**Background**

We sell teaching robots to schools from a catalogue. Teachers want a small tracked robot tank with a WiFi camera, which pupils drive from a phone while they watch its picture. It has to work where the school's network is closed to visitors. We have our own assembly room and electronics bench, and buy from local firms in casting, plastics, machining, printed circuits, springs, sheet metal, rubber and packaging.

**Goals**

- Drive at 0.25 m/s or more on level classroom floors and carpet, and turn on the spot.
- Carry 3 kg on top while doing so.
- Cross a 15 mm door sill.
- Send live video to a phone 10 m away. The view can be aimed by hand 20° up, down and to each side, and the robot lights what it sees.
- Let pupils' programs read the speed of each track.
- Take a micro hobby servo, body 12.2 x 23 mm, for pupils' own additions.

**Constraints**

- Ready to drive, it fits a storage tray 320 x 300 mm inside and 220 mm high.
- No more than 2 kg with its cells, so that a pupil can lift it with one hand.
- It runs at 7.4 V from two 18650 cells, 18.4 mm across and 65 mm long, which schools already stock and charge.
- It is used indoors, in dust but not in water.
- A teacher can replace a wheel, a motor or a damaged piece of track with hand tools.
- We build 2,000 a year. The catalogue price is about €180, so parts and assembly together should stay under €90.

---

I start with what the drive must do. I allow 1.87 kg for the robot with cells. With 3 kg on top it weighs 4.87 x 9.81 = 47.8 N. I assume a rolling drag of 0.15 of the weight, so each track pulls 3.6 N on the level.

Turning on the spot is harder, because the tracks scrub sideways. With 170 mm of track on the floor, wheel rows 219 mm apart and a friction of 0.8 on carpet, the scrubbing moment is 0.8 x 47.8 x 0.170 / 4 = 1.6 N m. That is 7.4 N a track, or 11.0 N with the drag. This case sizes the motors. It also tells me to keep the ground length shorter than the track spacing.

**Two motors across a 300 mm tray**

I take two 25 mm brushed gearmotors with 75:1 spur gearboxes and Hall encoders, which give pupils their speed signal. Each reaches 65 mm inward from its gearbox face. Back to back they need 130 mm of the 162 mm between the side plates, so both sprockets share one axis. Outside each plate come an 8.5 mm gap and a 44.5 mm track, which makes 272 mm overall.

The sprocket has 20 teeth at 8 mm pitch and moves the track 160 mm a turn, an effective radius of 25.5 mm. Turning on carpet then needs 11.0 x 0.0255 = 0.28 N m, against 0.29 N m rated. At 7.4 V the 9 V motor runs free at 123 rpm, which is 0.33 m/s, and stalls at 0.76 N m, a pull of 30 N. The level drag takes 0.09 N m, so the laden robot should do about 0.29 m/s.

A sprocket low at the front would have more track wrapped round it, but it would meet every sill, and the gearbox would take the blow. I put it high in the upper run, at 73.5 mm, where no floor load reaches it. The price is a wrap of only 27°, or one and a half tooth pitches. I lean the tooth flanks 7°, within the friction angle of nylon on aluminium, so that a pulled knuckle stays in its gap.

The sprocket overhangs the gearbox bush by 25.9 mm. The 4 mm shaft is weakest where its flat begins, 1 mm further out. At stall, with both discs pulling alike, it sees 30 x 24.9 / 5.2 = 144 MPa there in bending and 760 / 8.9 = 85 MPa in torsion. Together, √(144² + 3 x 85²) = 206 MPa, they stay under the 350 MPa or so at which medium-carbon steel yields; the maker must confirm the grade. I leave out a bearing in the plate, but wear in the bush stays open.

**A track that a teacher can mend**

A moulded rubber belt is quiet, but one tear scraps it. I choose 78 nylon links a side, joined by steel pins. One link shape serves both tracks, turned end for end. That is 312,000 links a year, which pays for a mould with slides for the pin holes. The pins are headed from wire, since turning so many would cost too much.

Three road wheels and the rear idler stand on the floor line. The front idler is raised to 60 mm, so the track there starts 31.5 mm above the floor and climbs a sill. The rear axle sits in a slot with 6 mm of travel. That takes up nearly 12 mm of track, more than one link, so a worn track can lose a link and be set again.

Each wheel is two stamped discs with three 17 mm brass spacers between them. The horns on the links run in that gap and keep the track on. A one-piece moulded wheel with that gap would need a mould with slides; here one blanking die makes a disc that is used 20 times a robot and does for all wheels. The sprockets are built the same way, 28 mm apart, but at 4,000 of each disc a year I laser-cut them and buy no die.

The axles are fixed and cantilevered, so the plate needs only a screw hole and the bearings sit in the wheel. If the laden robot rocks onto two wheels, each takes about 24 N. A stalled track loads the rear idler more, since both its runs pull forward: 2 x 30 = 60 N. Half of that on each bearing gives 660 / 6.19 = 107 MPa in the 3.98 mm journal at its shoulder, about half the yield of 303 stainless. The M4 screw must clamp the joint at the plate's slot with 60 x 26.5 / 0.9 = 1,800 N; 2 N m gives about 2,500 N.

**A frame under 2 kg**

The frame is two decks and two side plates in 1.9 mm 5052 aluminium, about 500 g. Even 1 mm steel would weigh 1.54 times as much, which adds some 270 g and breaks the 2 kg limit. A single folded tray would save screws, but I would still need a second level for the electronics. So I draw one deck and use it twice, 30 mm apart on brass posts. On the lower one the folded lip carries the lamps; on the upper one it steadies the camera clip. One cutting program and one bend serve 4,000 decks, which helps the cost.

With 30 N in the middle of the 180 mm between posts, the bending moment is 30 x 180 / 4 = 1,350 N mm. The weakest section, across the large opening, has about 75 mm of metal left, so the stress is 1,350 / 45 = 30 MPa, under a fifth of the sheet's yield.

Boards and leads leave little free deck, so a large load gets its own platform above them, on four brass posts 35 mm high. These spread the load, and bend the deck less than in that sum. The platform is cut from 4 mm ABS sheet, 120 x 162 mm, since metal would screen the router. It ends well behind the camera, which can still tilt back, and a 24 mm hole lets a finger reach the drive switch. With 30 N in the middle of the 147 mm between its posts, the moment is 30 x 147 / 4 = 1,100 N mm, and the stress across the hole is 1,100 / 256 = 4.3 MPa, about a tenth of ABS's strength, which leaves room for creep. With posts and screws it weighs 104 g.

The plates are laser-cut, folded, tumbled and anodised. Inside bend radii equal the sheet's thickness.

**Picture, power and wires**

A controller that also sent the video would save a box, but pupils' motor code would then compete with the picture. I buy a pocket router that makes its own network and a USB camera on a hinged clip. A separate WiFi controller plugs into a motor shield at the rear of the upper deck. Both boards are FR4, ordered in panels.

The cells sit in a bought box under the lower deck, with protection, a charging inlet, a main switch and a 5 V outlet for the router. A stalled motor draws about 3.7 A. The shield's bridges limit at 4.1 A, and a 1.5 A resettable fuse for each motor guards against a jam.

All wires from below rise over a rubber edge guard at the decks' large opening and pass under a cable tie, which takes their pull. The power wires go on through a grommet to screw terminals, and the encoder wires to small plugs.

Our bench cuts the motor leads to 150 mm from plug to deck. Left long, they would hang in loops to about 7 mm above the floor and catch on a sill. Cut, they run back under the motors. Nothing holds them up there, but even a limp one stays clear of a sill. The worst starts 69 mm above the floor and ends 42 mm higher and 62 mm away on the level, so it can sag by (√(150² - 62²) - 42) / 2 = 47 mm at most, to about 21 mm above the floor. The model still draws the leads stiff and up to 60 mm longer, the lowest at 37 mm. The lamps' leads are still too long: one is drawn at about 300 mm and could sag to the floor. Cut to 150 mm as well, they would stay about 50 mm up.

The camera's USB plug would lie over the right track if it were left loose. Our assembly room plugs it into the router and ties its lead to the upper deck at the left edge. The 60 mm of lead between tie and plug bends out above the left track, and is too short to sag down to it.

**Putting it together**

The plates go on the lower deck first, then posts, battery box and lamps. Next come the motors with their sprockets, and then the axles. Each outer wheel disc is screwed down last, with its bearing already on the axle to centre it. The tracks are pinned on the bench and closed on the robot with one pin. The upper deck follows with its shield and the platform's posts, then controller, router, camera, platform and cells.

For service, the track is opened first. Its upper front run stands above the side plate, so a punch can drive a pin out from inside. One M2 screw then frees a wheel. A motor comes out after two set screws and two short M3 screws. Those are 6 mm long, since 8 mm would go 1.1 mm through the gearbox's 5 mm front wall.

**Check against the brief**

- Tray: met. It is 281 x 272 x 193 mm, 285 long with the idler fully back and about 200 high with the camera tilted up.
- Mass: 1.87 kg by estimate, with the load platform, which keeps 130 g under 2 kg for errors; to be weighed.
- Speed and turning with 3 kg: 0.29 m/s and 0.28 N m by calculation, only 3% below the motors' rating; to be tested, as the carpet margin is thin.
- 3 kg on top: met by the stresses above in platform, deck and axles; the shafts' steel is to be confirmed.
- 15 mm sill: open until the lamps' leads are cut and the grip is tested. The track's front run starts 31.5 mm up and climbs it, the side plates pass 19.5 - 15 = 4.5 mm above it, and no motor lead, cut to 150 mm, can sag below them.
- Video at 10 m: to be tested.
- Aim: met, at least 24° to each side and 30° up and down.
- Light: two lamps, fixed to the deck; their reach, and their spread when the camera is turned, are to be tested.
- Track speed: met, one encoder a side.
- Micro servo: met, by a 12.5 x 25 mm opening in each deck.
- Cells and 7.4 V: met, in 19 x 72 mm bays.
- Indoor dust: the wheel bearings have shields; the open boards are to be tested.
- Hand tools: met with hex keys, a pin punch and a small hammer.
- 2,000 a year and €90: not costed; quotes must settle it before release. The shared deck, link and wheel disc, and the sprockets without a die, serve it.

The weak spots still open are the lamps' long leads, the gearbox bush that carries the sprocket alone, the short wrap, and the camera's USB plug. If someone pulls it out of the router, it can hang down to the left track, so it needs a clip there. Laden runs must show whether the plate needs a bearing, and the upper run a roller for more wrap.

design.py (build123d, millimetres) builds the pieces and their assembly, and ends with product, the parts list, where each made piece names the folder of its shop programs. Its other words: bodies: what moves as one, the first standing still; joins: how the copies of a body hold; joints: a tree, each at 0 in the pose drawn; loops: pins that close a linkage; couples: gears, screws, belts and cables; rolls: how it runs on the floor; cables: drawn only; order: each copy with the way it comes from, and how far; show: about six seconds of the product at work; along: threaded on before the wire is fixed; carries: the load of its use; yearly: how many are made in a year; spec: the ratings, loads, sizes and flows of such a product; drives: what moves each axis; tools: tool points with their payload. Part 1 of 3:

FILE: design.py
"""T300 double-deck WiFi camera tank. X forward, Y left, Z up."""
import math

from build123d import *


SIDES = (-1, 1)  # right, left
SHEET = 1.9  # the stock gauge nearest to 2
BEND_R = SHEET
M3_CLEAR, M25_CLEAR, M4_CLEAR, M3_CLOSE, M4_CLOSE = 3.4, 2.7, 4.5, 3.2, 4.2
TAP_DRILL = {2: 1.6, 3: 2.5, 4: 3.3}
RUN_OUT, DRILL_POINT = 2, 0.3  # drilled beyond a thread; the point's height over the diameter
CHAMFER = 0.3

# Decks
DECK_L, DECK_W, DECK_R = 200, 162, 10
LOWER_Z = 111  # top faces
POST_L = 30
UPPER_Z = LOWER_Z + POST_L + SHEET
LIP_W, LIP_L, LIP_R, LIP_ANGLE = 112, 24.5, 10, 84
LAMP_Y, LAMP_DOWN, LAMP_HOLE = 31, 12, 12.5
POST_X, POST_Y = 90, 70
FRAME_XS, FRAME_Y = (33, 63.5), 73.5
END_SLOT_X, END_SLOT_L, END_SLOT_W = 90, 90, 4
WIRE_HOLE_Y, WIRE_HOLE_D = 47, 15
SHIELD_SCREWS = [(-58, 7.5), (-58, -7.5), (-36, -11)]
HOLDER_SCREWS = [(-63, 0), (-43, 0)]
TIE_SLOT_X, TIE_SLOT_Y, SLOT_L, SLOT_W = -32.5, 36, 23, 3
TIE_HOLE = (-29, 11)


def both(spots):
    """The spots on both sides of the middle line."""
    return [(x, s * y) for x, y in spots for s in SIDES]


def corners(spots):
    """The spots in all four quarters."""
    return [(s * x, y) for x, y in both(spots) for s in SIDES]


POST_SPOTS = corners([(POST_X, POST_Y)])
FRAME_SPOTS = corners([(x, FRAME_Y) for x in FRAME_XS])
PLATFORM_SPOTS = both([(-63.5, FRAME_Y), (10.5, FRAME_Y)])  # free holes of the upper deck
PLATFORM_X, PLATFORM_L, PLATFORM_T, PLATFORM_LIFT = -20, 120, 4, 35  # ends behind the camera's swing
PLATFORM_Z = UPPER_Z + PLATFORM_LIFT  # underside
FINGER_D = 24  # the hole over the power switch
DECK_HOLES = {
    M3_CLEAR: POST_SPOTS + FRAME_SPOTS + corners([(10.5, FRAME_Y), (40, 67.5), (56, 67.5), (40, 52.5), (56, 52.5), (33, 47.5), (63.5, 47.5)])
    + both([(16.5, 44), (79.5, 44), SHIELD_SCREWS[0]]) + [HOLDER_SCREWS[0], (-53, 0), (-26.5, 0)],
    M25_CLEAR: both([(-36, 3.5), SHIELD_SCREWS[2], (-36, 18.5), (-43, 11), TIE_HOLE, (16, 22), (64, 22)])
    + [HOLDER_SCREWS[1], (16, -28.5), (64, -28.5), (22.5, -21), (51, -21), (22.5, 25.5), (30.5, 25.5), (38, 25.5), (59, 25.5), (39, 12)],
    WIRE_HOLE_D: both([(0, WIRE_HOLE_Y)]),
    14: [(-76, 0)],
    8: both([(48, 39.5), (72.5, 33.5)]),
}
DECK_SLOTS = [  # x, y, length, width, angle
    *[(s * END_SLOT_X, 0, END_SLOT_L, END_SLOT_W, 90) for s in SIDES],
    *[(x, y, SLOT_L, SLOT_W, 0) for x, y in both([(0, 62.5), (TIE_SLOT_X, TIE_SLOT_Y)])],
    *[(x, y, 20, 3, -45 if x * y > 0 else 45) for x, y in corners([(82.5, 62.5)])],
    (46.5, 0, 32, 3, 90),
]
SERVO_CUTS = [  # x, width, length, length over the screw notches, their width, their places
    (-8, 21.5, 43, 53, 3, (-5, 5)),  # standard servo
    (77, 12.5, 25, 33, 2.5, (0,)),  # micro servo
]
SERVO_EDGE = SERVO_CUTS[0][0] - SERVO_CUTS[0][1] / 2  # the wires rise over this edge of the lower deck
GUARD_T, GUARD_LIP, GUARD_L, GUARD_YS = 0.5, 1, 24, (7, -9)  # edge guards for the wires on the lower and the upper deck
TIE_W, TIE_T, TIE_H = 1.8, 0.9, 7  # the cable tie, and the room that its wires take above the deck

# Track
PITCH, LINKS, TRACK_W = 8, 78, 44.5  # the pitch of the pulled track
KNUCKLE_R, GROUSER_H, LINK_PLAY = 1.7, 3.3, 0.25
PIN_D, PIN_L, KNURL_D, KNURL_L = 1.5, 44, 1.65, 4
PIN_GRIP_HOLE, PIN_RUN_HOLE = 1.55, 1.7
LINK_L = PITCH - (PIN_RUN_HOLE - PIN_D) / 2  # from hole to hole: pulled, each pin bears on the far wall of its running hole
RUN_KNUCKLES, RUN_KNUCKLE_W = (8.5, 18, 27.5, 38), 4.5  # middles, from the inner edge
TOOTH_ROW_W = 3.4
HORN_W, HORN_H, HORN_PLAY = 1.6, 4.5, 0.7
TRACK_Y = 91.5  # inner edge
WHEEL_Y = 109.5  # middle of wheels and sprocket

# Wheels
WHEEL_D, WHEEL_GAP, WHEEL_PCD = 47, 17, 17
WHEEL_WINDOW = (11, 18, 66)  # inner radius, outer radius, degrees
WINDOW_R = 1
MARK_D, MARK_R = 2.5, 16.5  # the hole that lines up a pair of discs
AXLE_Z = GROUSER_H + KNUCKLE_R + WHEEL_D / 2
ROAD_X, ROAD_PITCH = 7, 55
REAR_SLOT_X, REAR_SLOT = -108.5, 10  # the slot sets the track's tension; its travel outlasts one link
REAR_X = REAR_SLOT_X + 0.8  # set for a new track, whose long run then sags by 3 to 6
FRONT_X, FRONT_Z = 115.5, 60
AXLES = [(REAR_X, AXLE_Z), *[(ROAD_X + k * ROAD_PITCH, AXLE_Z) for k in (-1, 0, 1)], (FRONT_X, FRONT_Z)]
WHEEL_TURNS = (30, 95, 30, 190, 80)
HEX_AF, SPACER_THREAD = 4.7, 7
BEARING_BORE, BEARING_D, BEARING_W, FLANGE_D, FLANGE_W = 4, 8, 3, 9.2, 0.6  # MF84ZZ
BEARING_SEAT = 7.99  # reamed, a light press fit
AXLE_D, JOURNAL_D = 7, 3.98
WASHER_BORE, WASHER_D, WASHER_T = 4.3, 9, 0.8  # ISO 7089 M4: keeps axles and the slots' screws from sinking into the sheet
END_FLOAT = 0.4  # two sheets and a spacer at their largest leave the bearings free
AXLE_RELIEF = 0.9  # leaves a shoulder that meets the inner ring only
AXLE_M4, AXLE_M2 = 8, 7  # thread depths

# Sprockets
SPROCKET_X, SPROCKET_Z = 32, 73.5
TEETH, TIP_R, ROOT_R, TIP_W = 20, 27.5, 23.8, 1.8
FLANK_ANGLE = 7  # within the friction angle of nylon on aluminium, so that a pulled knuckle stays in its gap
ROOT_W = TIP_W + 2 * (TIP_R - ROOT_R) * math.tan(math.radians(FLANK_ANGLE))
PITCH_R = PITCH / 2 / math.sin(math.pi / TEETH)
SPROCKET_GAP, SPROCKET_PCD = 28, 21
SPROCKET_WINDOW = (12, 19, 66)
HUB_D, HUB_Y, HUB_BORE_L, HUB_M4 = 10, 84.5, 12, 16
HUB_BORE, HUB_DRILL, REAM_SHORT = 4.02, 3.8, 0.6  # reamed for the motor's shaft
HUB_FLAT, HUB_FLAT_FROM, HUB_PLAY = 4.2, 8.5, 0.15  # the flat that keys the inner disc
SET_SCREWS, SET_SCREW_L = (2.5, 6.5), 3  # from the hub's inner end; sunk, to pass the motor screws' heads
HUB_L = WHEEL_Y + SPROCKET_GAP / 2 - HUB_Y

# Side plates
PLATE_Y = 83  # outer face
PLATE_TOP, PLATE_BOTTOM, PLATE_X = LOWER_Z - SHEET, 19.5, 71.5
TAB_X, TAB_W, TAB_NOTCH = 24, 14, 5
PLATE_CORNERS = [  # x, z, radius: from the rear tab round the bottom to the front one
    (-PLATE_X, 56, 15), (-119, 39, 8), (-119, PLATE_BOTTOM, 8), (71, PLATE_BOTTOM, 15), (133.5, 63.5, 8.5), (PLATE_X, 80, 6)]
GRID_X, GRID_Z, GRID_PITCH, GRID_D = -15, 83.5, 8, 2.7
LOUVRE_XS, LOUVRE_Z, LOUVRE_L, LOUVRE_W, LOUVRE_ANGLE = (-26, 28, 76.5), 50.5, 16, 2.7, 76

# Gearmotor: 25 mm spur gearbox on a 370 motor
GEARBOX_D, GEARBOX_L, MOTOR_D, MOTOR_L, CAP_D, CAP_L = 25, 23, 24.4, 31, 26, 14
MOTOR_SCREWS, BOSS_D, BOSS_H = 17, 7, 2.5
SHAFT_D, SHAFT_FLAT, SHAFT_L = 4, 1.5, 14.5
GEAR_CENTRES, GEAR_W, GEAR_PIN = 6, 2.5, 2
GEAR_STAGES = ((10, 30), (10, 30), (10, 30), (9, 25))  # 75:1
GEAR_ZS = (-19, -15.5, -12, -8.5)  # the four meshes, behind the gearbox's face
ROTOR_SHAFT = 2

# Lamps
BEZEL_D, BEZEL_L, LAMP_THREAD, LAMP_BODY_L, LED_D = 14.5, 7, 12, 12, 10
LAMP_WASHER_D, LAMP_WASHER_T = 17, 0.8

# Boards
BOARD_T, GRID, SHIELD_R, CONTROLLER_R = 1.6, 2.54, 1.5, 2
SHIELD_X, SHIELD_Y, SHIELD_W, SHIELD_L, SHIELD_LIFT = -44, -4, 44, 58, 4
SHIELD_Z = UPPER_Z + SHIELD_LIFT
SHIELD_HOLES = [(x - SHIELD_X, y - SHIELD_Y) for x, y in SHIELD_SCREWS]
TERMINAL_XS, TERMINAL_Y, TERMINAL_PITCH = (-10.5, 10.5), -24.5, 5
TERMINAL_W, TERMINAL_H, TERMINAL_MOUTH_Z = 7.6, 10, 3.5
ROW_PINS, ROW_GAP, SOCKET_H = 15, 9 * GRID, 8.5
CONTROLLER_AT, CONTROLLER_W, CONTROLLER_L = (-8.5, 8.5), 26, 48.5  # on the shield
ROW_XS = [CONTROLLER_AT[0] + s * ROW_GAP / 2 for s in SIDES]
CONTROLLER_HOLES, CONTROLLER_HOLE_D = corners([(10.5, 21.7)]), 2.2
SWITCH_AT, SWITCH_W = (17, -16), 7
SWITCH_PITCH, SWITCH_ROWS = 2, 5  # the 7 x 7 latching switch has a row of three legs for each pole
HEADER_XS, HEADER_Y, HEADER_PINS = (9.1, 14.2), 26.6, 11  # the single row, and the first of three
ENCODER_SOCKETS = [(16.3, -8.6), (16.3, -3.2)]  # right, left: JST ZH, by the middle of the shield's front edge
ZH_WAYS, ZH_PITCH, ZH_W, ZH_T, ZH_H, ZH_MATED = 4, 1.5, 7.5, 3.5, 4.5, 7

# Router
ROUTER_W, ROUTER_H, ROUTER_R, ROUTER_WALL, ROUTER_PAD = 58, 22, 9, 1.5, 1
ROUTER_AT = Pos(23.5, 28.5, UPPER_Z + ROUTER_PAD) * Rot(0, 0, -7)
LAN_X, INLET_X, INLET_Z, RESET_X, ROUTER_BOARD_Z = 4.5, -12.5, 14.5, -22, 16.5
STATUS_LIGHT, STATUS_D = (-2, -20.5), 1.6

# Camera and clip
HEAD_W, HEAD_H, HEAD_R, CASE_L, FRONT_L, HEAD_WALL = 62, 23.5, 4, 19.5, 9, 1.5
LENS_BLOCK_W, LENS_RING_D, LENS_RING_L, LENS_D = 24, 18, 3, 11.5
FRONT_STEP = 0.4  # the chrome front stands inside the case's outline
FRONT_W, FRONT_H = HEAD_W - 2 * FRONT_STEP, HEAD_H - 2 * FRONT_STEP
LENS_Y = (FRONT_W - LENS_BLOCK_W) / 2
LEAD_EXIT, LABEL_Y, LABEL_W, LABEL_H = (-10, -4), 3.5, 19, 11  # on the head's back
CLIP_X, CLIP_Y, CLIP_Z = 91.5, 8.5, UPPER_Z + 5.6
CLIP_W, CLIP_ARM, CLIP_T, CLIP_REACH, CLIP_DROP, BARREL_R, CLIP_BOLT = 40, 8, 1.5, 29, 13, 4.5, 4
TONGUE_W, TONGUE_T, TONGUE_R, TONGUE_SWEEP = 20, 1.3, 110, 11  # degrees of its arc beyond the lip
TOE_L, TOE_ANGLE = 13, 7  # the tongue's end is kinked down
PAD_W, PAD_T, PAD_SWEEP, PAD_TAPER = 16, 2.2, 11, 3.5  # the tongue's rubber, which the deck's slot squeezes by 0.4; degrees of arc
BALL_D, BALL_AT, BALL_IN_HEAD = 7, (10.5, 0, 24), (-9, 0, -7)
CLIP_AT = Pos(CLIP_X, CLIP_Y, CLIP_Z)
HEAD_AT = CLIP_AT * Pos(BALL_AT) * Rot(0, 0, 6) * Rot(0, -9, 0) * Pos(-Vector(BALL_IN_HEAD))

# Plugs: USB-A shell 12 x 4.5
USB_W, USB_H, USB_L = 12, 4.5, 12
CAMERA_PLUG_AT = ROUTER_AT * Pos(0, ROUTER_W / 2, ROUTER_BOARD_Z - 3) * Rot(0, 0, -90)  # in the host socket
POWER_PLUG_AT = Pos(-53, 59.5, 155) * Rot(0, 0, 52) * Rot(0, -2, 0) * Rot(55, 0, 0)
MICRO_PLUG_AT = ROUTER_AT * Pos(INLET_X, -ROUTER_W / 2, INLET_Z) * Rot(0, 0, 90)
FERRITE_D, FERRITE_L, LEAD_D = 13, 24, 3.8
FERRITE_AT = Pos(62, 18, UPPER_Z + FERRITE_D / 2) * Rot(0, 0, 90)
LEAD_TIE_SPAN = DECK_W / 2 - FRAME_Y  # the tie on the camera's lead: from a free hole of the upper deck round its left edge
LEAD_TIE_AT = Pos(FRAME_XS[1], FRAME_Y, UPPER_Z) * Rot(0, 0, 90)

# Battery: two 18650 cells in a closed box under the lower deck
BATTERY_VOLTS = 7.4
CELL_D, CELL_L, CELL_PITCH, CELL_Z = 18.4, 65, 20, 15
HOLDER_W, HOLDER_L, HOLDER_H, HOLDER_FLOOR, OUTLET_L = 42, 76, 25, 1.6, 18
LUG_L, NOTCH_W, NOTCH_Z, INSERT_L = 7, 26, 10, 6
BAY_W, OUTLET_Y, OUTLET_Z = 19, -(HOLDER_L + OUTLET_L) / 2, 6
LID_SCREWS = [(0, OUTLET_Y), (0, (HOLDER_L + LUG_L - 1) / 2)]
HOLDER_AT = Pos(sum(x for x, _ in HOLDER_SCREWS) / 2, 0, LOWER_Z - SHEET) * Rot(0, 180, 0)

ON_FLOOR = (Align.CENTER, Align.CENTER, Align.MIN)
HANGING = (Align.CENTER, Align.CENTER, Align.MAX)
FLIP = Rot(180, 0, 0)


def polar(r, degrees, centre=(0, 0)):
    return centre[0] + r * math.cos(math.radians(degrees)), centre[1] + r * math.sin(math.radians(degrees))


def turned(profile):
    """A solid of revolution about Z through (radius, z) points."""
    with BuildPart() as body:
        with BuildSketch(Plane.XZ):
            Polygon(*profile, align=None)
        revolve(axis=Axis.Z)
    return body.part


# ---------------------------------------------------------------- chassis

def deck_face():
    """The deck's flat field with all its openings."""
    with BuildSketch() as field:
        RectangleRounded(DECK_L, DECK_W, DECK_R)
        for d, spots in DECK_HOLES.items():
            with Locations(*spots):
                Circle(d / 2, mode=Mode.SUBTRACT)
        for x, y, length, width, angle in DECK_SLOTS:
            with Locations((x, y)):
                SlotOverall(length, width, rotation=angle, mode=Mode.SUBTRACT)
        for x, width, length, over, notch, places in SERVO_CUTS:
            with Locations((x, 0)):
                RectangleRounded(width, length, 0.5, mode=Mode.SUBTRACT)
                with Locations(*[(dx, 0) for dx in places]):
                    SlotOverall(over, notch, rotation=90, mode=Mode.SUBTRACT)
    return field.sketch


def lip_face():
    """The lip, from the end of its bend along x."""
    with BuildSketch() as lip:
        Rectangle(LIP_L, LIP_W, align=(Align.MIN, Align.CENTER))
        fillet(lip.vertices().group_by(Axis.X)[-1], LIP_R)
        with Locations(*both([(LAMP_DOWN, LAMP_Y)])):
            Circle(LAMP_HOLE / 2, mode=Mode.SUBTRACT)
    return lip.sketch


LIP_AXIS = Axis((DECK_L / 2, 0, -SHEET - BEND_R), (0, 1, 0))
LIP_AT = Pos(LIP_AXIS.position) * Rot(0, LIP_ANGLE, 0) * Pos(0, 0, SHEET + BEND_R)  # the lip's outer face


def make_deck():
    field, lip = deck_face(), lip_face()
    with BuildPart() as deck:
        extrude(field, amount=SHEET, dir=(0, 0, -1))
        with BuildSketch(Plane.YZ.offset(DECK_L / 2)):
            Rectangle(LIP_W, SHEET, align=(Align.CENTER, Align.MAX))
        revolve(axis=LIP_AXIS, revolution_arc=LIP_ANGLE)
        extrude(LIP_AT * lip, amount=SHEET, dir=-Plane(LIP_AT).z_dir)
    return deck.part


TAB_ROOT = PLATE_TOP - SHEET - BEND_R  # where the tabs' bend begins
TAB_FLAT = TAB_W - SHEET - BEND_R


def plate_face():
    """The side plate's wall, up to the tabs' bend; its y is the height."""
    notch = PLATE_TOP - TAB_NOTCH
    with BuildSketch() as wall:
        Polygon((-PLATE_X, TAB_ROOT), *[(x, z) for x, z, _ in PLATE_CORNERS], (PLATE_X, TAB_ROOT),
                (TAB_X, TAB_ROOT), (TAB_X, notch), (-TAB_X, notch), (-TAB_X, TAB_ROOT), align=None)
        for x, z, r in PLATE_CORNERS + [(s * TAB_X, notch, 1) for s in SIDES]:
            fillet(wall.vertices().sort_by_distance((x, z, 0))[0], r)
        with Locations(*AXLES[1:]):
            Circle(M4_CLEAR / 2, mode=Mode.SUBTRACT)
        with Locations((REAR_SLOT_X, AXLE_Z)):
            SlotOverall(REAR_SLOT, M4_CLOSE, mode=Mode.SUBTRACT)
        with Locations((SPROCKET_X, SPROCKET_Z)):
            Circle((BOSS_D + 0.3) / 2, mode=Mode.SUBTRACT)
            with GridLocations(MOTOR_SCREWS, 0, 2, 1):
                Circle(M3_CLEAR / 2, mode=Mode.SUBTRACT)
        with Locations((GRID_X, GRID_Z)), GridLocations(GRID_PITCH, GRID_PITCH, 6, 2):
            Circle(GRID_D / 2, mode=Mode.SUBTRACT)
        with Locations(*[(x, LOUVRE_Z) for x in LOUVRE_XS]), GridLocations(GRID_PITCH, 0, 3, 1):
            SlotOverall(LOUVRE_L, LOUVRE_W, rotation=LOUVRE_ANGLE, mode=Mode.SUBTRACT)
    return wall.sketch


def tabs_face():
    """The two tabs, from the end of their bend along y."""
    with BuildSketch() as tabs:
        with Locations(*[(s * (TAB_X + PLATE_X) / 2, 0) for s in SIDES]):
            Rectangle(PLATE_X - TAB_X, TAB_FLAT, align=(Align.CENTER, Align.MIN))
        fillet(tabs.vertices().group_by(Axis.Y)[-1], 1)
        with Locations(*[(s * x, PLATE_Y - FRAME_Y - SHEET - BEND_R) for x in FRAME_XS for s in SIDES]):
            Circle(M3_CLEAR / 2, mode=Mode.SUBTRACT)
    return tabs.sketch


def make_right_plate():
    """Outer face on y = 0."""
    wall, tabs = plate_face(), tabs_face()
    with BuildPart() as plate:
        extrude(Plane.XZ * wall, amount=SHEET, dir=(0, 1, 0))
        with BuildSketch(Plane.XY.offset(TAB_ROOT)):
            with Locations(*[(s * (TAB_X + PLATE_X) / 2, 0) for s in SIDES]):
                Rectangle(PLATE_X - TAB_X, SHEET, align=(Align.CENTER, Align.MIN))
        revolve(axis=Axis((0, SHEET + BEND_R, TAB_ROOT), (-1, 0, 0)), revolution_arc=90)
        extrude(Pos(0, SHEET + BEND_R, PLATE_TOP) * tabs, amount=SHEET, dir=(0, 0, -1))
    return plate.part


def make_left_plate():
    right = make_right_plate()
    with BuildPart() as plate:
        add(right)
        mirror(about=Plane.XZ, mode=Mode.REPLACE)
    return plate.part


def tapped_hole(size, depth):
    """A blind tapped hole from z = 0 upward, with the drill's point."""
    core, end = TAP_DRILL[size] / 2, depth + RUN_OUT
    return turned([(0, 0), (size / 2, 0), (size / 2, depth), (core, depth), (core, end), (0, end + 2 * core * DRILL_POINT)])


def hex_pillar(length):
    """A stock brass spacer, tapped M3 at both ends; in the short one the two holes meet."""
    hole = tapped_hole(3, SPACER_THREAD)
    with BuildPart() as pillar:
        with BuildSketch():
            RegularPolygon(HEX_AF / 2, 6, major_radius=False)
        extrude(amount=length)
        with Locations(Pos(), Pos(0, 0, length) * FLIP):
            add(hole, mode=Mode.SUBTRACT)
    return pillar.part


def make_deck_post():
    return hex_pillar(POST_L)


def make_platform_post():
    return hex_pillar(PLATFORM_LIFT)


def make_load_platform():
    """Underside on z = 0, in the robot's x and y."""
    with BuildPart() as platform:
        with BuildSketch():
            with Locations((PLATFORM_X, 0)):
                RectangleRounded(PLATFORM_L, DECK_W, DECK_R)
            with Locations(*PLATFORM_SPOTS):
                Circle(M3_CLEAR / 2, mode=Mode.SUBTRACT)
            with Locations((SHIELD_X + SWITCH_AT[0], SHIELD_Y + SWITCH_AT[1])):
                Circle(FINGER_D / 2, mode=Mode.SUBTRACT)
        extrude(amount=PLATFORM_T)
    return platform.part


def make_wheel_spacer():
    return hex_pillar(WHEEL_GAP)


def make_sprocket_spacer():
    return hex_pillar(SPROCKET_GAP)


# ---------------------------------------------------------------- wheels and sprockets

def window_face(inner, outer, angle):
    """One curved window, about the x axis."""
    with BuildSketch() as window:
        Circle(outer)
        Circle(inner, mode=Mode.SUBTRACT)
        Polygon((0, 0), polar(2 * outer, -angle / 2), polar(2 * outer, angle / 2), align=None, mode=Mode.INTERSECT)
        fillet(window.vertices(), WINDOW_R)
    return window.sketch


def disc_openings(window, pcd):
    """Three windows, three screw holes on the spokes, and the locating hole."""
    one = window_face(*window)
    with BuildSketch() as openings:
        with PolarLocations(0, 3, start_angle=60):
            add(one)
        with PolarLocations(pcd / 2, 3):
            Circle(M3_CLOSE / 2)
        with Locations((MARK_R, 0)):
            Circle(MARK_D / 2)
    return openings.sketch


def make_wheel_disc():
    openings = disc_openings(WHEEL_WINDOW, WHEEL_PCD)
    with BuildPart() as disc:
        with BuildSketch():
            Circle(WHEEL_D / 2)
            add(openings, mode=Mode.SUBTRACT)
            Circle(BEARING_SEAT / 2, mode=Mode.SUBTRACT)  # seat of an MF84ZZ bearing, which goes in from the top
        extrude(amount=SHEET)
        chamfer(disc.edges().filter_by(GeomType.CIRCLE).group_by(Axis.Z)[-1].filter_by(lambda e: abs(2 * e.radius - BEARING_SEAT) < 0.01), CHAMFER)
    return disc.part


def sprocket_corners():
    """The toothed outline as (x, y, radius); a tooth stands on the x axis."""
    flank = [(ROOT_R, -ROOT_W / 2, 1.7), (TIP_R, -TIP_W / 2, 0.7), (TIP_R, TIP_W / 2, 0.7), (ROOT_R, ROOT_W / 2, 1.7)]
    return [(*polar(r, k * 360 / TEETH + math.degrees(side / r)), radius) for k in range(TEETH) for r, side, radius in flank]


def sprocket_face(inner):
    openings, outline = disc_openings(SPROCKET_WINDOW, SPROCKET_PCD), sprocket_corners()
    with BuildSketch() as bore:
        if inner:
            Circle((HUB_D + HUB_PLAY) / 2)
            split(bisect_by=Plane.YZ.offset(-HUB_FLAT - HUB_PLAY / 2))
        else:
            Circle(M4_CLOSE / 2)
    with BuildSketch() as face:
        Polygon(*[(x, y) for x, y, _ in outline], align=None)
        fillet([v for v in face.vertices() if math.hypot(v.X, v.Y) > PITCH_R], outline[1][2])
        fillet([v for v in face.vertices() if math.hypot(v.X, v.Y) < ROOT_R + 0.01], outline[0][2])
        add(openings, mode=Mode.SUBTRACT)
        add(bore.sketch, mode=Mode.SUBTRACT)
    return face.sketch


def make_inner_sprocket_disc():
    face = sprocket_face(inner=True)
    with BuildPart() as disc:
        extrude(face, amount=SHEET, dir=(0, 0, 1))
    return disc.part


def make_outer_sprocket_disc():
    face = sprocket_face(inner=False)
    with BuildPart() as disc:
        extrude(face, amount=SHEET, dir=(0, 0, 1))
    return disc.part


def make_hub():
    """From the motor's end at z = 0 to the outer disc; flat and set screws look to -x."""
    r, c, core, drilled = HUB_D / 2, CHAMFER, TAP_DRILL[4] / 2, HUB_BORE_L + REAM_SHORT
    with BuildPart() as hub:
        with BuildSketch(Plane.XZ):
            Polygon((HUB_BORE / 2 + c, 0), (r - c, 0), (r, c), (r, HUB_L - c), (r - c, HUB_L), (2, HUB_L), (2, HUB_L - HUB_M4),
                    (core, HUB_L - HUB_M4), (core, drilled + (HUB_DRILL - 2 * core) * DRILL_POINT), (HUB_DRILL / 2, drilled),
                    (HUB_DRILL / 2, HUB_BORE_L), (HUB_BORE / 2, HUB_BORE_L), (HUB_BORE / 2, c), align=None)
        revolve(axis=Axis.Z)
        with Locations((-HUB_FLAT, 0, HUB_FLAT_FROM)):
            Box(r, HUB_D, HUB_L, align=(Align.MAX, Align.CENTER, Align.MIN), mode=Mode.SUBTRACT)
        with BuildSketch(Plane.YZ):
            with Locations(*[(0, z) for z in SET_SCREWS]):
                Circle(1.5)
        extrude(amount=-r, mode=Mode.SUBTRACT)
    return hub.part


WHEEL_HALF = WHEEL_GAP / 2 + SHEET + FLANGE_W  # to a bearing's outer face
AXLE_SHOULDER = WHEEL_Y - WHEEL_HALF - PLATE_Y - WASHER_T
AXLE_L = AXLE_SHOULDER + 2 * WHEEL_HALF + END_FLOAT


def make_axle():
    """From its washer at z = 0 outward: M4 inside, M2 outside."""
    r, j, c = AXLE_D / 2, JOURNAL_D / 2, CHAMFER
    inner, outer = tapped_hole(4, AXLE_M4), tapped_hole(2, AXLE_M2)
    with BuildPart() as axle:
        with BuildSketch(Plane.XZ):
            Polygon((0, 0), (r, 0), (r, AXLE_SHOULDER - AXLE_RELIEF), (r - AXLE_RELIEF, AXLE_SHOULDER), (j, AXLE_SHOULDER),
                    (j, AXLE_L - c), (j - c, AXLE_L), (0, AXLE_L), align=None)
        revolve(axis=Axis.Z)
        add(inner, mode=Mode.SUBTRACT)
        with Locations(Pos(0, 0, AXLE_L) * FLIP):
            add(outer, mode=Mode.SUBTRACT)
    return axle.part


# ---------------------------------------------------------------- track

TOOTH_ROWS = [WHEEL_Y - TRACK_Y + s * (SPROCKET_GAP + SHEET) / 2 for s in SIDES]
HORN_YS = [WHEEL_Y - TRACK_Y + s * ((WHEEL_GAP - HORN_W) / 2 - HORN_PLAY) for s in SIDES]
POCKET_R, POCKET_W = KNUCKLE_R + LINK_PLAY, RUN_KNUCKLE_W + 2 * LINK_PLAY


def across(y):
    """A sketch plane across the link at y, drawn in x and z."""
    return Plane.XZ.offset(-y)


def link_pockets(top):
    """The room for the knuckles of the link before."""
    with BuildPart() as pockets:
        with Locations(*[(POCKET_R, y, -POCKET_R) for y in RUN_KNUCKLES]):
            Box(PITCH, POCKET_W, POCKET_R + top, align=(Align.MAX, Align.CENTER, Align.MIN))
    return pockets.part


def link_body():
    """The link without its pin holes. Its own pin lies on the y axis, the next one's hole at x = LINK_L; -z is the ground."""
    r, web_end, pockets = KNUCKLE_R, LINK_L - POCKET_R, link_pockets(2 * KNUCKLE_R)
    notch, window = TOOTH_ROWS[0] + TOOTH_ROW_W / 2, TOOTH_ROWS[1]
    with BuildPart() as link:
        # grouser, its ends sloped
        with BuildSketch(across(0)):
            Polygon((-1.4, 0), (-0.9, -GROUSER_H), (1.1, -GROUSER_H), (1.6, 0), align=None)
        extrude(amount=-TRACK_W)
        with BuildSketch(Plane.YZ):
            Polygon((0, 0), (0, -r), (3.5, -GROUSER_H), (TRACK_W - 5, -GROUSER_H), (TRACK_W, -r), (TRACK_W, 0), align=None)
        extrude(amount=PITCH, both=True, mode=Mode.INTERSECT)
        # the knuckle that grips the pin
        with BuildSketch(across(0)):
            Circle(r)
        extrude(amount=-TRACK_W)
        # web that the wheels run on, with the notch and the window for the sprocket
        with BuildSketch():
            Polygon((0, notch), (web_end, notch), (web_end, TRACK_W), (0, TRACK_W), align=None)
            with Locations((0, window)):
                Rectangle(2 * PITCH, TOOTH_ROW_W, mode=Mode.SUBTRACT)
            with Locations(*[(0, y) for y in RUN_KNUCKLES]):
                Rectangle(LINK_L, RUN_KNUCKLE_W, align=(Align.MIN, Align.CENTER))
        extrude(amount=r)
        for y in RUN_KNUCKLES:
            # a knuckle that turns on the next pin, and the V of ribs that ties it to the grouser
            with BuildSketch(across(y)):
                with Locations((LINK_L, 0)):
                    Circle(r)
            extrude(amount=RUN_KNUCKLE_W / 2, both=True)
            with BuildSketch(Plane.XY):
                with Locations((0, y)):
                    Polygon((2.8, -1.4), (web_end + 1, -RUN_KNUCKLE_W / 2), (web_end + 1, RUN_KNUCKLE_W / 2), (2.8, 1.4), align=None)
                    Polygon((2.8, -0.5), (web_end + 1, -1.35), (web_end + 1, 1.35), (2.8, 0.5), align=None, mode=Mode.SUBTRACT)
            extrude(amount=-1.4)
            with Locations((0.5, y, 0)):
                Box(2.3, POCKET_W + 1, 2.8, align=(Align.MIN, Align.CENTER, Align.MAX))
        add(pockets, mode=Mode.SUBTRACT)
        # horns that run between the wheel discs
        for y in HORN_YS:
            with BuildSketch(Plane.XY.offset(r)):
                with Locations((LINK_L / 2, y)):
                    Rectangle(3.8, HORN_W)
            with BuildSketch(Plane.XY.offset(r + HORN_H)):
                with Locations((LINK_L / 2, y)):
                    Rectangle(1.4, HORN_W - 0.6)
            loft()
    return link.part


def make_track_link():
    body = link_body()
    with BuildPart() as link:
        add(body)
        with BuildSketch(across(0)):
            Circle(PIN_GRIP_HOLE / 2)
            with Locations((LINK_L, 0)):
                Circle(PIN_RUN_HOLE / 2)
        extrude(amount=-TRACK_W, mode=Mode.SUBTRACT)
    return link.part


PIN_PROFILE = [(0, 0), (PIN_D / 2 - 0.2, 0), (PIN_D / 2, 0.4), (PIN_D / 2, PIN_L - KNURL_L - 0.2), (KNURL_D / 2, PIN_L - KNURL_L), (KNURL_D / 2, PIN_L), (0, PIN_L)]


def make_track_pin():
    """The knurled end grips the link's outer knuckle."""
    with BuildPart() as pin:
        with BuildSketch(Plane.XZ):
            Polygon(*PIN_PROFILE, align=None)
        revolve(axis=Axis.Z)
    return pin.part


WRAP_R = math.hypot(WHEEL_D / 2 + KNUCKLE_R, PITCH / 2)  # of the pins, where flat links lie round a wheel
HEEL_R, HEEL_X = 21, 3.6  # a link stays flat on the floor until it has passed under the last wheel


def track_pins(travel=0):
    """(x, z) of all pins once the robot has gone so far. The first link is just leaving the sprocket; the long upper run sags by the slack."""
    rims = [(SPROCKET_X, SPROCKET_Z, PITCH_R), (*AXLES[0], WRAP_R), (REAR_X - HEEL_X, GROUSER_H + HEEL_R, HEEL_R),
            (AXLES[3][0] + HEEL_X, GROUSER_H + HEEL_R, HEEL_R), (*AXLES[4], WRAP_R)]
    turns = [math.degrees(math.atan2(z1 - z0, x1 - x0) - math.acos((r0 - r1) / math.hypot(x1 - x0, z1 - z0)))
             for (x0, z0, r0), (x1, z1, r1) in zip(rims, rims[1:] + rims[:1])]
    arcs = [[polar(r, a + (b - a) % 360 * k / 90, (x, z)) for k in range(91)] for (x, z, r), a, b in zip(rims, turns[-1:] + turns, turns)]
    start = polar(PITCH + travel, turns[-1] - 90, arcs[0][0])

    def laid(sag):
        (x0, z0), (x1, z1) = arcs[0][-1], arcs[1][0]
        run = [(x0 + (x1 - x0) * k / 50, z0 + (z1 - z0) * k / 50 - sag * math.sin(math.pi * k / 50) ** 2) for k in range(1, 50)]
        path, pins = [start, *arcs[0], *run, *arcs[1], *arcs[2], *arcs[3], *arcs[4], arcs[0][0]], [start]
        for a, b in zip(path, path[1:]):
            while len(pins) <= LINKS and math.dist(b, pins[-1]) >= PITCH:
                ux, uz = ((q - p) / math.dist(a, b) for p, q in zip(a, b))
                dx, dz = pins[-1][0] - a[0], pins[-1][1] - a[1]
                s = dx * ux + dz * uz + math.sqrt(PITCH**2 - (dx * uz - dz * ux) ** 2)
                pins.append((a[0] + s * ux, a[1] + s * uz))
        return pins

    low, high = 0, 8
    for _ in range(20):
        sag = (low + high) / 2
        low, high = (sag, high) if laid(sag)[-1][0] < start[0] else (low, sag)
    return laid(sag)[:LINKS]


# ---------------------------------------------------------------- standard parts

def socket_screw(d, length):
    """ISO 4762."""
    head, key = {2: (3.8, 1.5), 3: (5.5, 2.5), 4: (7, 3)}[d]
    with BuildPart() as screw:
        add(turned([(0, -length), (0.38 * d, -length), (d / 2, 0.12 * d - length), (d / 2, 0), (head / 2, 0), (head / 2, 0.9 * d), (0.45 * head, d), (0, d)]))
        with BuildSketch(Plane.XY.offset(d)):
            RegularPolygon(key / 2, 6, major_radius=False)
        extrude(amount=-0.55 * d, mode=Mode.SUBTRACT)
    return screw.part


def pan_screw(d, length):
    """ISO 7045."""
    head, high = {2.5: (5, 2.1), 3: (5.6, 2.4)}[d]
    with BuildPart() as screw:
        add(turned([(0, -length), (0.38 * d, -length), (d / 2, 0.12 * d - length), (d / 2, 0), (head / 2, 0), (head / 2, 0.45 * high), (0.29 * head, high), (0, high)]))
        with BuildSketch(Plane.XY.offset(high)):
            Rectangle(0.9 * d, 0.22 * d)
            Rectangle(0.22 * d, 0.9 * d)
        extrude(amount=-0.55 * high, mode=Mode.SUBTRACT)
    return screw.part


def hex_nut(d, across_flats, high):
    blank = turned([(d / 2, 0), (across_flats / 2, 0), (0.6 * across_flats, 0.055 * across_flats), (0.6 * across_flats, high - 0.055 * across_flats), (across_flats / 2, high), (d / 2, high)])
    with BuildPart() as nut:
        with BuildSketch():
            RegularPolygon(across_flats / 2, 6, major_radius=False)
        extrude(amount=high)
        add(blank, mode=Mode.INTERSECT)
    return nut.part


def ring(bore, outside, high):
    with BuildPart() as washer:
        with BuildSketch():
            Circle(outside / 2)
            Circle(bore / 2, mode=Mode.SUBTRACT)
        extrude(amount=high)
    return washer.part


def make_disc_screw():
    return socket_screw(3, 8)


def make_frame_screw():
    return socket_screw(3, 14)


def make_motor_screw():
    return socket_screw(3, 6)


def make_axle_screw():
    return socket_screw(4, 8)


def make_hub_screw():
    return socket_screw(4, 16)


def make_retaining_screw():
    """M2 x 6 with a captive washer that bears on the axle's end."""
    plain = socket_screw(2, 6)
    with BuildPart() as screw:
        with Locations((0, 0, 0.3)):
            add(plain)
        Cylinder(2.5, 0.3, align=ON_FLOOR)
    return screw.part


def make_set_screw():
    """ISO 4026 M3."""
    with BuildPart() as screw:
        add(turned([(0, -SET_SCREW_L), (1.15, -SET_SCREW_L), (1.5, 0.36 - SET_SCREW_L), (1.5, 0), (0, 0)]))
        with BuildSketch():
            RegularPolygon(0.75, 6, major_radius=False)
        extrude(amount=-1.17, mode=Mode.SUBTRACT)
    return screw.part


def make_post_screw():
    return pan_screw(3, 6)


def make_platform_screw():
    return pan_screw(3, 8)


def make_board_screw():
    return pan_screw(2.5, 10)


def make_holder_screw():
    return pan_screw(2.5, 6)


def make_frame_nut():
    """ISO 10511 M3, with its nylon collar."""
    body, collar = hex_nut(3, 5.5, 2.4), turned([(1.5, 2.4), (2.6, 2.4), (2.2, 4), (1.5, 4)])
    with BuildPart() as nut:
        add([body, collar])
    return nut.part


def make_small_nut():
    return hex_nut(2.5, 5, 2)


def make_board_spacer():
    return ring(M25_CLEAR, 5, SHIELD_LIFT)


def make_axle_washer():
    return ring(WASHER_BORE, WASHER_D, WASHER_T)


def make_bearing_inner():
    r, w, c = BEARING_BORE / 2, BEARING_W, 0.15
    return turned([(r, c), (r + c, 0), (2.6, 0), (2.6, w), (r + c, w), (r, w - c)])


def make_bearing_outer():
    """Flange at z = 0; the shields reach in to the inner ring."""
    r, w = BEARING_D / 2, BEARING_W
    return turned([(2.65, 0.25), (3.4, 0.25), (3.4, 0), (FLANGE_D / 2, 0), (FLANGE_D / 2, FLANGE_W), (r, FLANGE_W), (r, w - 0.15), (r - 0.15, w), (3.4, w), (3.4, w - 0.25), (2.65, w - 0.25)])


def make_cell():
    r = CELL_D / 2
    return turned([(0, 0), (r - 0.4, 0), (r, 0.5), (r, CELL_L - 1.7), (r - 0.4, CELL_L - 1.2), (3.3, CELL_L - 1.2), (3.3, CELL_L), (0, CELL_L)])


# ---------------------------------------------------------------- gearmotor: face on z = 0, shaft along +z; gears stand as their pitch circles

def pitch_radius(stage, driven):
    return GEAR_CENTRES * GEAR_STAGES[stage][driven] / sum(GEAR_STAGES[stage]) - 0.05


GEAR_SPOTS = [(0, GEAR_CENTRES), (0, 0), (0, -GEAR_CENTRES)]  # the three cluster gears
MOTOR_END = -GEARBOX_L - MOTOR_L
SOCKET_X, SOCKET_Z = 15, MOTOR_END - 5


def make_gearbox():
    """Sleeve, two plates, output bush and the pins of the cluster gears."""
    r, front, back = GEARBOX_D / 2, -5, 2 - GEARBOX_L
    with BuildPart() as box:
        add(turned([(SHAFT_D / 2 + 0.02, BOSS_H), (BOSS_D / 2, BOSS_H), (BOSS_D / 2, 0), (r - 0.4, 0), (r, -0.4), (r, -GEARBOX_L), (3, -GEARBOX_L), (3, back),
                    (r - 0.8, back), (r - 0.8, front), (SHAFT_D / 2 + 0.02, front)]))
        with Locations(*[(*GEAR_SPOTS[k], back) for k in (0, 2)]):
            Cylinder(GEAR_PIN / 2, front - back, align=ON_FLOOR)
        with GridLocations(MOTOR_SCREWS, 0, 2, 1):
            Cylinder(1.5, -front, align=HANGING, mode=Mode.SUBTRACT)
    return box.part


def cluster_gear(stage, low, high):
    """The wheel of one stage with the pinion of the next, on a sleeve from low to high."""
    with BuildPart() as gear:
        with Locations((0, 0, GEAR_ZS[stage])):
            Cylinder(pitch_radius(stage, 1), GEAR_W, align=ON_FLOOR)
        with Locations((0, 0, low)):
            Cylinder(pitch_radius(stage + 1, 0), high - low, align=ON_FLOOR)
            Cylinder(GEAR_PIN / 2 + 0.02, high - low, align=ON_FLOOR, mode=Mode.SUBTRACT)
    return gear.part


def make_first_gear():
    return cluster_gear(0, 2.1 - GEARBOX_L, -5.1)


def make_second_gear():
    return cluster_gear(1, GEAR_ZS[1], GEAR_ZS[3] - 0.1)


def make_third_gear():
    return cluster_gear(2, 2.1 - GEARBOX_L, -5.1)


def make_output_shaft():
    """With the last wheel, and the spigot that the second gear turns on; its flat looks to -x."""
    z, r = GEAR_ZS[3], SHAFT_D / 2
    with BuildPart() as shaft:
        add(turned([(0, GEAR_ZS[1]), (GEAR_PIN / 2, GEAR_ZS[1]), (GEAR_PIN / 2, z), (pitch_radius(3, 1), z), (pitch_radius(3, 1), -5.1), (r, -5.1),
                    (r, SHAFT_L - CHAMFER), (r - CHAMFER, SHAFT_L), (0, SHAFT_L)]))
        with Locations((-SHAFT_FLAT, 0, BOSS_H + 1)):
            Box(r, SHAFT_D, SHAFT_L, align=(Align.MAX, Align.CENTER, Align.MIN), mode=Mode.SUBTRACT)
    return shaft.part


def make_motor_can():
    """Can, magnets, bushes and brush plate."""
    r, top, bore = MOTOR_D / 2, -GEARBOX_L, ROTOR_SHAFT / 2 + 0.02
    with BuildPart() as can:
        add(turned([(bore, top + 1.5), (3, top + 1.5), (3, top), (r - 0.8, top), (r, top - 0.8), (r, MOTOR_END), (bore, MOTOR_END), (bore, MOTOR_END + 2),
                    (r - 0.8, MOTOR_END + 2), (r - 0.8, top - 1.5), (bore, top - 1.5)]))
        with BuildSketch(Plane.XY.offset(top - 4)):
            Circle(r - 0.8)
            Circle(8.6, mode=Mode.SUBTRACT)
            Rectangle(MOTOR_D, 6, mode=Mode.SUBTRACT)
        extrude(amount=-18)
        with Locations(*[(s * 2.2, 0, MOTOR_END + 2) for s in SIDES]):
            Box(4, 2, 3.5, align=ON_FLOOR)
        with Locations((0, 0, MOTOR_END + 2)):
            Cylinder(2.05, 4, align=ON_FLOOR, mode=Mode.SUBTRACT)
    return can.part


def make_rotor():
    """Pinion, wound armature, commutator and the encoder's magnet on one shaft."""
    top, r, z = -GEARBOX_L, ROTOR_SHAFT / 2, GEAR_ZS[0]
    with BuildPart() as rotor:
        add(turned([(0, z + GEAR_W), (pitch_radius(0, 0), z + GEAR_W), (pitch_radius(0, 0), z), (r, z), (r, top - 1.6), (2, top - 1.6), (6.5, top - 4), (6.5, top - 6),
                    (8.3, top - 6), (8.3, top - 20), (6.5, top - 20), (6.5, top - 22), (2, top - 24), (2, MOTOR_END + 2.1), (r, MOTOR_END + 2.1),
                    (r, MOTOR_END - 6), (6, MOTOR_END - 6), (6, MOTOR_END - 9), (0, MOTOR_END - 9)]))
        with Locations((0, 0, top - 6)), PolarLocations(8, 3):
            Box(3, 1.6, 14, align=HANGING, mode=Mode.SUBTRACT)
    return rotor.part


def make_encoder_board():
    """On the motor's tags, with its Hall switch and a six-way socket that looks to +x."""
    with BuildPart() as board:
        with Locations(*[(0, s * 9, MOTOR_END) for s in SIDES]):
            Box(2, 0.6, 1, align=HANGING)
        with Locations((0, 0, MOTOR_END - 1)):
            Cylinder(11.5, 1.2, align=HANGING)
            Cylinder(2, 1.2, align=HANGING, mode=Mode.SUBTRACT)
        with Locations((-4.5, 0, MOTOR_END - 2.2)):
            Box(3, 4, 3, align=HANGING)
        with Locations((SOCKET_X - 4, 0, MOTOR_END - 2.2)):
            Box(8, 13, 5, align=HANGING)
        with Locations((SOCKET_X, 0, SOCKET_Z)):
            Box(4, 11.6, 2.6, mode=Mode.SUBTRACT)
    return board.part


def make_encoder_cap():
    r, top = CAP_D / 2, MOTOR_END + 3
    with BuildPart() as cap:
        add(turned([(MOTOR_D / 2, top), (r, top), (r, top - CAP_L + 0.8), (r - 0.8, top - CAP_L), (0, top - CAP_L), (0, top - CAP_L + 1), (MOTOR_D / 2, top - CAP_L + 1)]))
        with Locations((r, 0, top)):
            Box(8, 13.4, 10.4, align=HANGING, mode=Mode.SUBTRACT)
    return cap.part


# ---------------------------------------------------------------- lamps: the lip's face on z = 0

def make_lamp_bezel():
    r, z = BEZEL_D / 2, LAMP_WASHER_T
    return turned([(0, -LAMP_BODY_L), (LAMP_THREAD / 2, -LAMP_BODY_L), (LAMP_THREAD / 2, z), (r, z), (r, z + BEZEL_L - 0.6), (r - 0.6, z + BEZEL_L),
                   (r - 1.2, z + BEZEL_L), (LED_D / 2, z + 2), (LED_D / 2, -6), (0, -6)])


def make_lamp_led():
    with BuildPart() as led:
        with Locations((0, 0, -6)):
            Cylinder(LED_D / 2 - 0.03, 13.5, align=ON_FLOOR)
        fillet(led.edges().sort_by(Axis.Z)[-1], LED_D / 2 - 0.2)
    return led.part


def make_lamp_washer():
    return ring(LAMP_THREAD + 0.2, LAMP_WASHER_D, LAMP_WASHER_T)


def make_lamp_nut():
    return hex_nut(LAMP_THREAD, 14, 2.5)


# ---------------------------------------------------------------- boards and what is soldered on them

def make_motor_shield():
    with BuildPart() as board:
        with BuildSketch():
            RectangleRounded(SHIELD_W, SHIELD_L, SHIELD_R)
            with Locations(*SHIELD_HOLES):
                Circle(M25_CLEAR / 2, mode=Mode.SUBTRACT)
        extrude(amount=BOARD_T)
    return board.part


def make_controller():
    with BuildPart() as board:
        with BuildSketch():
            RectangleRounded(CONTROLLER_W, CONTROLLER_L, CONTROLLER_R)
            with Locations(*CONTROLLER_HOLES):
                Circle(CONTROLLER_HOLE_D / 2, mode=Mode.SUBTRACT)
        extrude(amount=BOARD_T)
    return board.part


def make_socket_strip():
    with BuildPart() as strip:
        Box(GRID, ROW_PINS * GRID, SOCKET_H, align=ON_FLOOR)
        with Locations((0, 0, SOCKET_H)), GridLocations(0, GRID, 1, ROW_PINS):
            Box(0.62, 0.62, 6.5, align=HANGING, mode=Mode.SUBTRACT)  # grips a 0.64 pin
    return strip.part


def make_pin_strip():
    """Hangs under the controller."""
    with BuildPart() as strip:
        Box(GRID, ROW_PINS * GRID, GRID, align=HANGING)
        with GridLocations(0, GRID, 1, ROW_PINS):
            Box(0.64, 0.64, GRID + 6, align=HANGING)
    return strip.part


def make_terminal_block():
    """Four ways at 5 mm; the mouths look to -y."""
    w = TERMINAL_W / 2
    with BuildPart() as block:
        with BuildSketch(Plane.YZ):
            Polygon((-w, 0), (w, 0), (w, 6.5), (w - 1.2, TERMINAL_H), (1.4 - w, TERMINAL_H), (-w, 6.5), align=None)
        extrude(amount=2 * TERMINAL_PITCH + 0.2, both=True)
        with GridLocations(TERMINAL_PITCH, 0, 4, 1):
            with Locations((0, -1, TERMINAL_MOUTH_Z)):
                Box(3.6, TERMINAL_W - 2, 4.2, mode=Mode.SUBTRACT)
            with Locations((0, 0, TERMINAL_MOUTH_Z)):
                Cylinder(1.8, TERMINAL_H, align=ON_FLOOR, mode=Mode.SUBTRACT)
            with Locations((0, -w, 0)):  # the slit under each mouth
                Box(1.4, 2, TERMINAL_MOUTH_Z, align=ON_FLOOR, mode=Mode.SUBTRACT)
    return block.part


def make_terminal_clamp():
    """The cage and screw of one way."""
    with BuildPart() as clamp:
        with Locations((0, -0.7, TERMINAL_MOUTH_Z)):
            Box(3.6, TERMINAL_W - 2.6, 4.2)
            Box(2.6, TERMINAL_W, 2.4, mode=Mode.SUBTRACT)
        with Locations((0, 0, TERMINAL_MOUTH_Z + 2)):
            Cylinder(1.7, 3.8, align=ON_FLOOR)
        with Locations((0, 0, TERMINAL_MOUTH_Z + 5.8)):
            Box(0.6, 4, 1.6, mode=Mode.SUBTRACT)
    return clamp.part


def make_power_switch():
    with BuildPart() as switch:
        Box(SWITCH_W, SWITCH_W, 7, align=ON_FLOOR)
        Box(3.6, 4, 9, align=ON_FLOOR)
        Box(2, 3, 12.5, align=ON_FLOOR)
    return switch.part


def zh_nose(play):
    """What goes into a JST ZH socket, with the two ribs that key it."""
    with BuildSketch(Plane.XY.offset(1.2)) as nose:
        Rectangle(ZH_W - 1.2 + play, ZH_T - 1.2 + play)
        with Locations((0, ZH_T / 4)), GridLocations((ZH_WAYS - 1) * ZH_PITCH, 0, 2, 1):
            Rectangle(0.6 + play, ZH_T / 2)
    return nose.sketch


def make_encoder_socket():
    """JST ZH, four ways, top entry."""
    mouth = zh_nose(0)
    with BuildPart() as socket:
        Box(ZH_W, ZH_T, ZH_H, align=ON_FLOOR)
        extrude(mouth, amount=ZH_H, dir=(0, 0, 1), mode=Mode.SUBTRACT)
    return socket.part


def make_encoder_plug():
    """Where it sits in its socket."""
    nose = zh_nose(0.02)
    with BuildPart() as plug:
        extrude(nose, amount=ZH_H - 1.2, dir=(0, 0, 1))
        with Locations((0, 0, ZH_H)):
            Box(ZH_W, ZH_T, ZH_MATED - ZH_H, align=ON_FLOOR)
        with Locations((0, 0, ZH_MATED)), GridLocations(ZH_PITCH, 0, ZH_WAYS, 1):
            Box(1.1, 1.4, 2, align=HANGING, mode=Mode.SUBTRACT)
    return plug.part


# ---------------------------------------------------------------- router: underside on z = 0, sockets toward -y

LAN_W, LAN_H = 14.5, 11.5

def socket_shell(which, play=0):
    """The outside of the network socket, the micro USB inlet or the USB host socket, which hang under the board."""
    w, z = ROUTER_W / 2, ROUTER_BOARD_Z
    x, y, width, deep, high = {"lan": (LAN_X, 8 - w, LAN_W, 16, LAN_H), "inlet": (INLET_X, 3.5 - w, 8, 7, 2 * (z - INLET_Z)), "host": (0, w - 7, USB_W + 1.2, 14, 6)}[which]
    with BuildPart() as shell:
        with Locations((x, y, z - high / 2)):
            Box(width + play, deep, high + play)
    return shell.part


def make_router_case():
    holes = [socket_shell(which, 0.3) for which in ("lan", "inlet", "host")]
    with BuildPart() as case:
        with BuildSketch():
            RectangleRounded(ROUTER_W, ROUTER_W, ROUTER_R)
        extrude(amount=ROUTER_H)
        fillet(case.edges().group_by(Axis.Z)[-1], 2.5)
        fillet(case.edges().group_by(Axis.Z)[0], 1)
        with BuildSketch():
            RectangleRounded(ROUTER_W - 2 * ROUTER_WALL, ROUTER_W - 2 * ROUTER_WALL, ROUTER_R - ROUTER_WALL)
        extrude(amount=ROUTER_H - ROUTER_WALL, mode=Mode.SUBTRACT)
        with Locations((0, 0, ROUTER_BOARD_Z + 1)), GridLocations(40, 40, 2, 2):  # seats of the board
            Cylinder(2.5, ROUTER_H - ROUTER_WALL - ROUTER_BOARD_Z - 1, align=ON_FLOOR)
        add(holes, mode=Mode.SUBTRACT)
        with Locations((RESET_X, -ROUTER_W / 2, INLET_Z)):
            Cylinder(0.9, 8, rotation=(90, 0, 0), mode=Mode.SUBTRACT)
        with Locations((*STATUS_LIGHT, ROUTER_H)):
            Cylinder(STATUS_D / 2, ROUTER_WALL, align=HANGING, mode=Mode.SUBTRACT)
    return case.part


def make_router_floor():
    """Closes the case from below, with its vents."""
    with BuildPart() as floor:
        with BuildSketch():
            RectangleRounded(ROUTER_W - 2 * ROUTER_WALL, ROUTER_W - 2 * ROUTER_WALL, ROUTER_R - ROUTER_WALL)
            with GridLocations(44, 4, 2, 7):
                SlotOverall(6, 1.5, mode=Mode.SUBTRACT)
        extrude(amount=ROUTER_WALL)
    return floor.part


def make_router_board():
    """With processor, memory, radio can and reset button."""
    with BuildPart() as board:
        with BuildSketch(Plane.XY.offset(ROUTER_BOARD_Z)):
            RectangleRounded(ROUTER_W - 4, ROUTER_W - 4, ROUTER_R - 1)
        extrude(amount=1)
        for x, y, w, length, high in ((0, 1, 12, 12, 1.2), (17, 4, 10, 20, 1.1), (-16, 8, 14, 14, 2.5), (RESET_X + 1, -22.5, 4, 3.5, 3.5)):
            with Locations((x, y, ROUTER_BOARD_Z)):
                Box(w, length, high, align=HANGING)
    return board.part


def make_network_socket():
    shell = socket_shell("lan")
    with BuildPart() as socket:
        add(shell)
        with Locations((LAN_X, -ROUTER_W / 2, ROUTER_BOARD_Z - 6.8)):  # RJ45
            Box(11.9, 27, 7.2, mode=Mode.SUBTRACT)
            with Locations((0, 0, 2)):
                Box(6.3, 27, 8.6, mode=Mode.SUBTRACT)
            with Locations(*[(s * 5.2, 0, 5.2) for s in SIDES]):  # the windows of its two lights
                Box(2.8, 0.8, 1.8, mode=Mode.SUBTRACT)
    return socket.part


def make_inlet_socket():
    shell = socket_shell("inlet")
    with BuildPart() as socket:
        add(shell)
        with Locations((INLET_X, -ROUTER_W / 2, INLET_Z)):  # micro USB
            Box(6.9, 11, 1.83, mode=Mode.SUBTRACT)
    return socket.part


def make_host_socket():
    shell = socket_shell("host")
    with BuildPart() as socket:
        add(shell)
        with Locations((0, ROUTER_W / 2, ROUTER_BOARD_Z - 3)):  # USB-A
            Box(USB_W + 0.5, 26, USB_H - 0.02, mode=Mode.SUBTRACT)  # grips the plug's shell
    return socket.part


def make_router_pad():
    with BuildPart() as pad:
        Box(34, 34, ROUTER_PAD, align=HANGING)
    return pad.part


# ---------------------------------------------------------------- camera: the seam of its head on x = 0, looking along +x

def make_camera_case():
    """With the seat of the ball and the way out for the lead."""
    with BuildPart() as case:
        with BuildSketch(Plane.YZ):
            RectangleRounded(HEAD_W, HEAD_H, HEAD_R)
        extrude(amount=-CASE_L)
        fillet(case.edges().group_by(Axis.X)[0], 1)
        with BuildSketch(Plane.YZ):
            RectangleRounded(HEAD_W - 2 * HEAD_WALL, HEAD_H - 2 * HEAD_WALL, HEAD_R - HEAD_WALL)
        extrude(amount=HEAD_WALL - CASE_L, mode=Mode.SUBTRACT)
        with BuildSketch(Plane.YZ.offset(-CASE_L)):  # the label's recess
            with Locations((LABEL_Y, 0)):
                RectangleRounded(LABEL_W, LABEL_H, 1)
        extrude(amount=0.3, mode=Mode.SUBTRACT)
        with Locations((BALL_IN_HEAD[0], 0, HEAD_WALL - HEAD_H / 2)):
            Cylinder(BALL_D / 2 + 1.5, BALL_D + 1, align=ON_FLOOR)
        with Locations(BALL_IN_HEAD):
            Sphere(BALL_D / 2, mode=Mode.SUBTRACT)
            with Locations((0, 0, -1.5)):
                Cone(6.5, 2.4, 4, align=HANGING, mode=Mode.SUBTRACT)
        with Locations((-CASE_L, *LEAD_EXIT)):
            Cylinder(LEAD_D / 2 + 0.1, 4 * HEAD_WALL, rotation=(0, 90, 0), mode=Mode.SUBTRACT)
    return case.part


PANEL_W = FRONT_W - LENS_BLOCK_W - 1
PANEL_Y = (PANEL_W - FRONT_W) / 2


def make_camera_front():
    """Two chrome blocks: the microphone panel and the lens with its ring."""
    with BuildPart() as front:
        with BuildSketch(Plane.YZ):
            for y, w in ((PANEL_Y, PANEL_W), (LENS_Y, LENS_BLOCK_W)):
                with Locations((y, 0)):
                    RectangleRounded(w, FRONT_H, HEAD_R - FRONT_STEP)
        extrude(amount=FRONT_L)
        chamfer(front.edges().group_by(Axis.X)[-1], 0.7)
        with BuildSketch(Plane.YZ):
            RectangleRounded(FRONT_W - 3, FRONT_H - 3, HEAD_R - 1.5)
        extrude(amount=FRONT_L - 3)
        with BuildSketch(Plane.YZ):
            RectangleRounded(FRONT_W - 5, FRONT_H - 5, HEAD_R - 2)
        extrude(amount=FRONT_L - 4.5, mode=Mode.SUBTRACT)
        with BuildSketch(Plane.YZ.offset(FRONT_L)):
            with Locations((PANEL_Y, 0)):
                RectangleRounded(PANEL_W - 4, FRONT_H - 4, 2)
        extrude(amount=-1.2, mode=Mode.SUBTRACT)
        with Locations(Pos(FRONT_L, LENS_Y, 0) * Rot(0, 90, 0)):
            r = LENS_RING_D / 2
            add(turned([(0, 0), (r, 0), (r, LENS_RING_L - 1), (r - 1, LENS_RING_L), (LENS_D / 2 + 1, LENS_RING_L), (LENS_D / 2, LENS_RING_L - 1), (0, LENS_RING_L - 1)]))
            Cylinder(LENS_D / 2, 2 * FRONT_L, mode=Mode.SUBTRACT)
    return front.part


def make_camera_panel():
    """The finely ribbed plate over the microphone."""
    with BuildPart() as panel:
        with BuildSketch(Plane.YZ.offset(FRONT_L - 1.2)):
            with Locations((PANEL_Y, 0)):
                RectangleRounded(PANEL_W - 4, FRONT_H - 4, 2)
        extrude(amount=0.8)
        with Locations((FRONT_L - 0.4, PANEL_Y, 0)):
            with Locations(*[(0, 0, k * 1.5) for k in range(-5, 6)]):
                Box(0.4, PANEL_W - 8, 0.5, mode=Mode.SUBTRACT)
    return panel.part
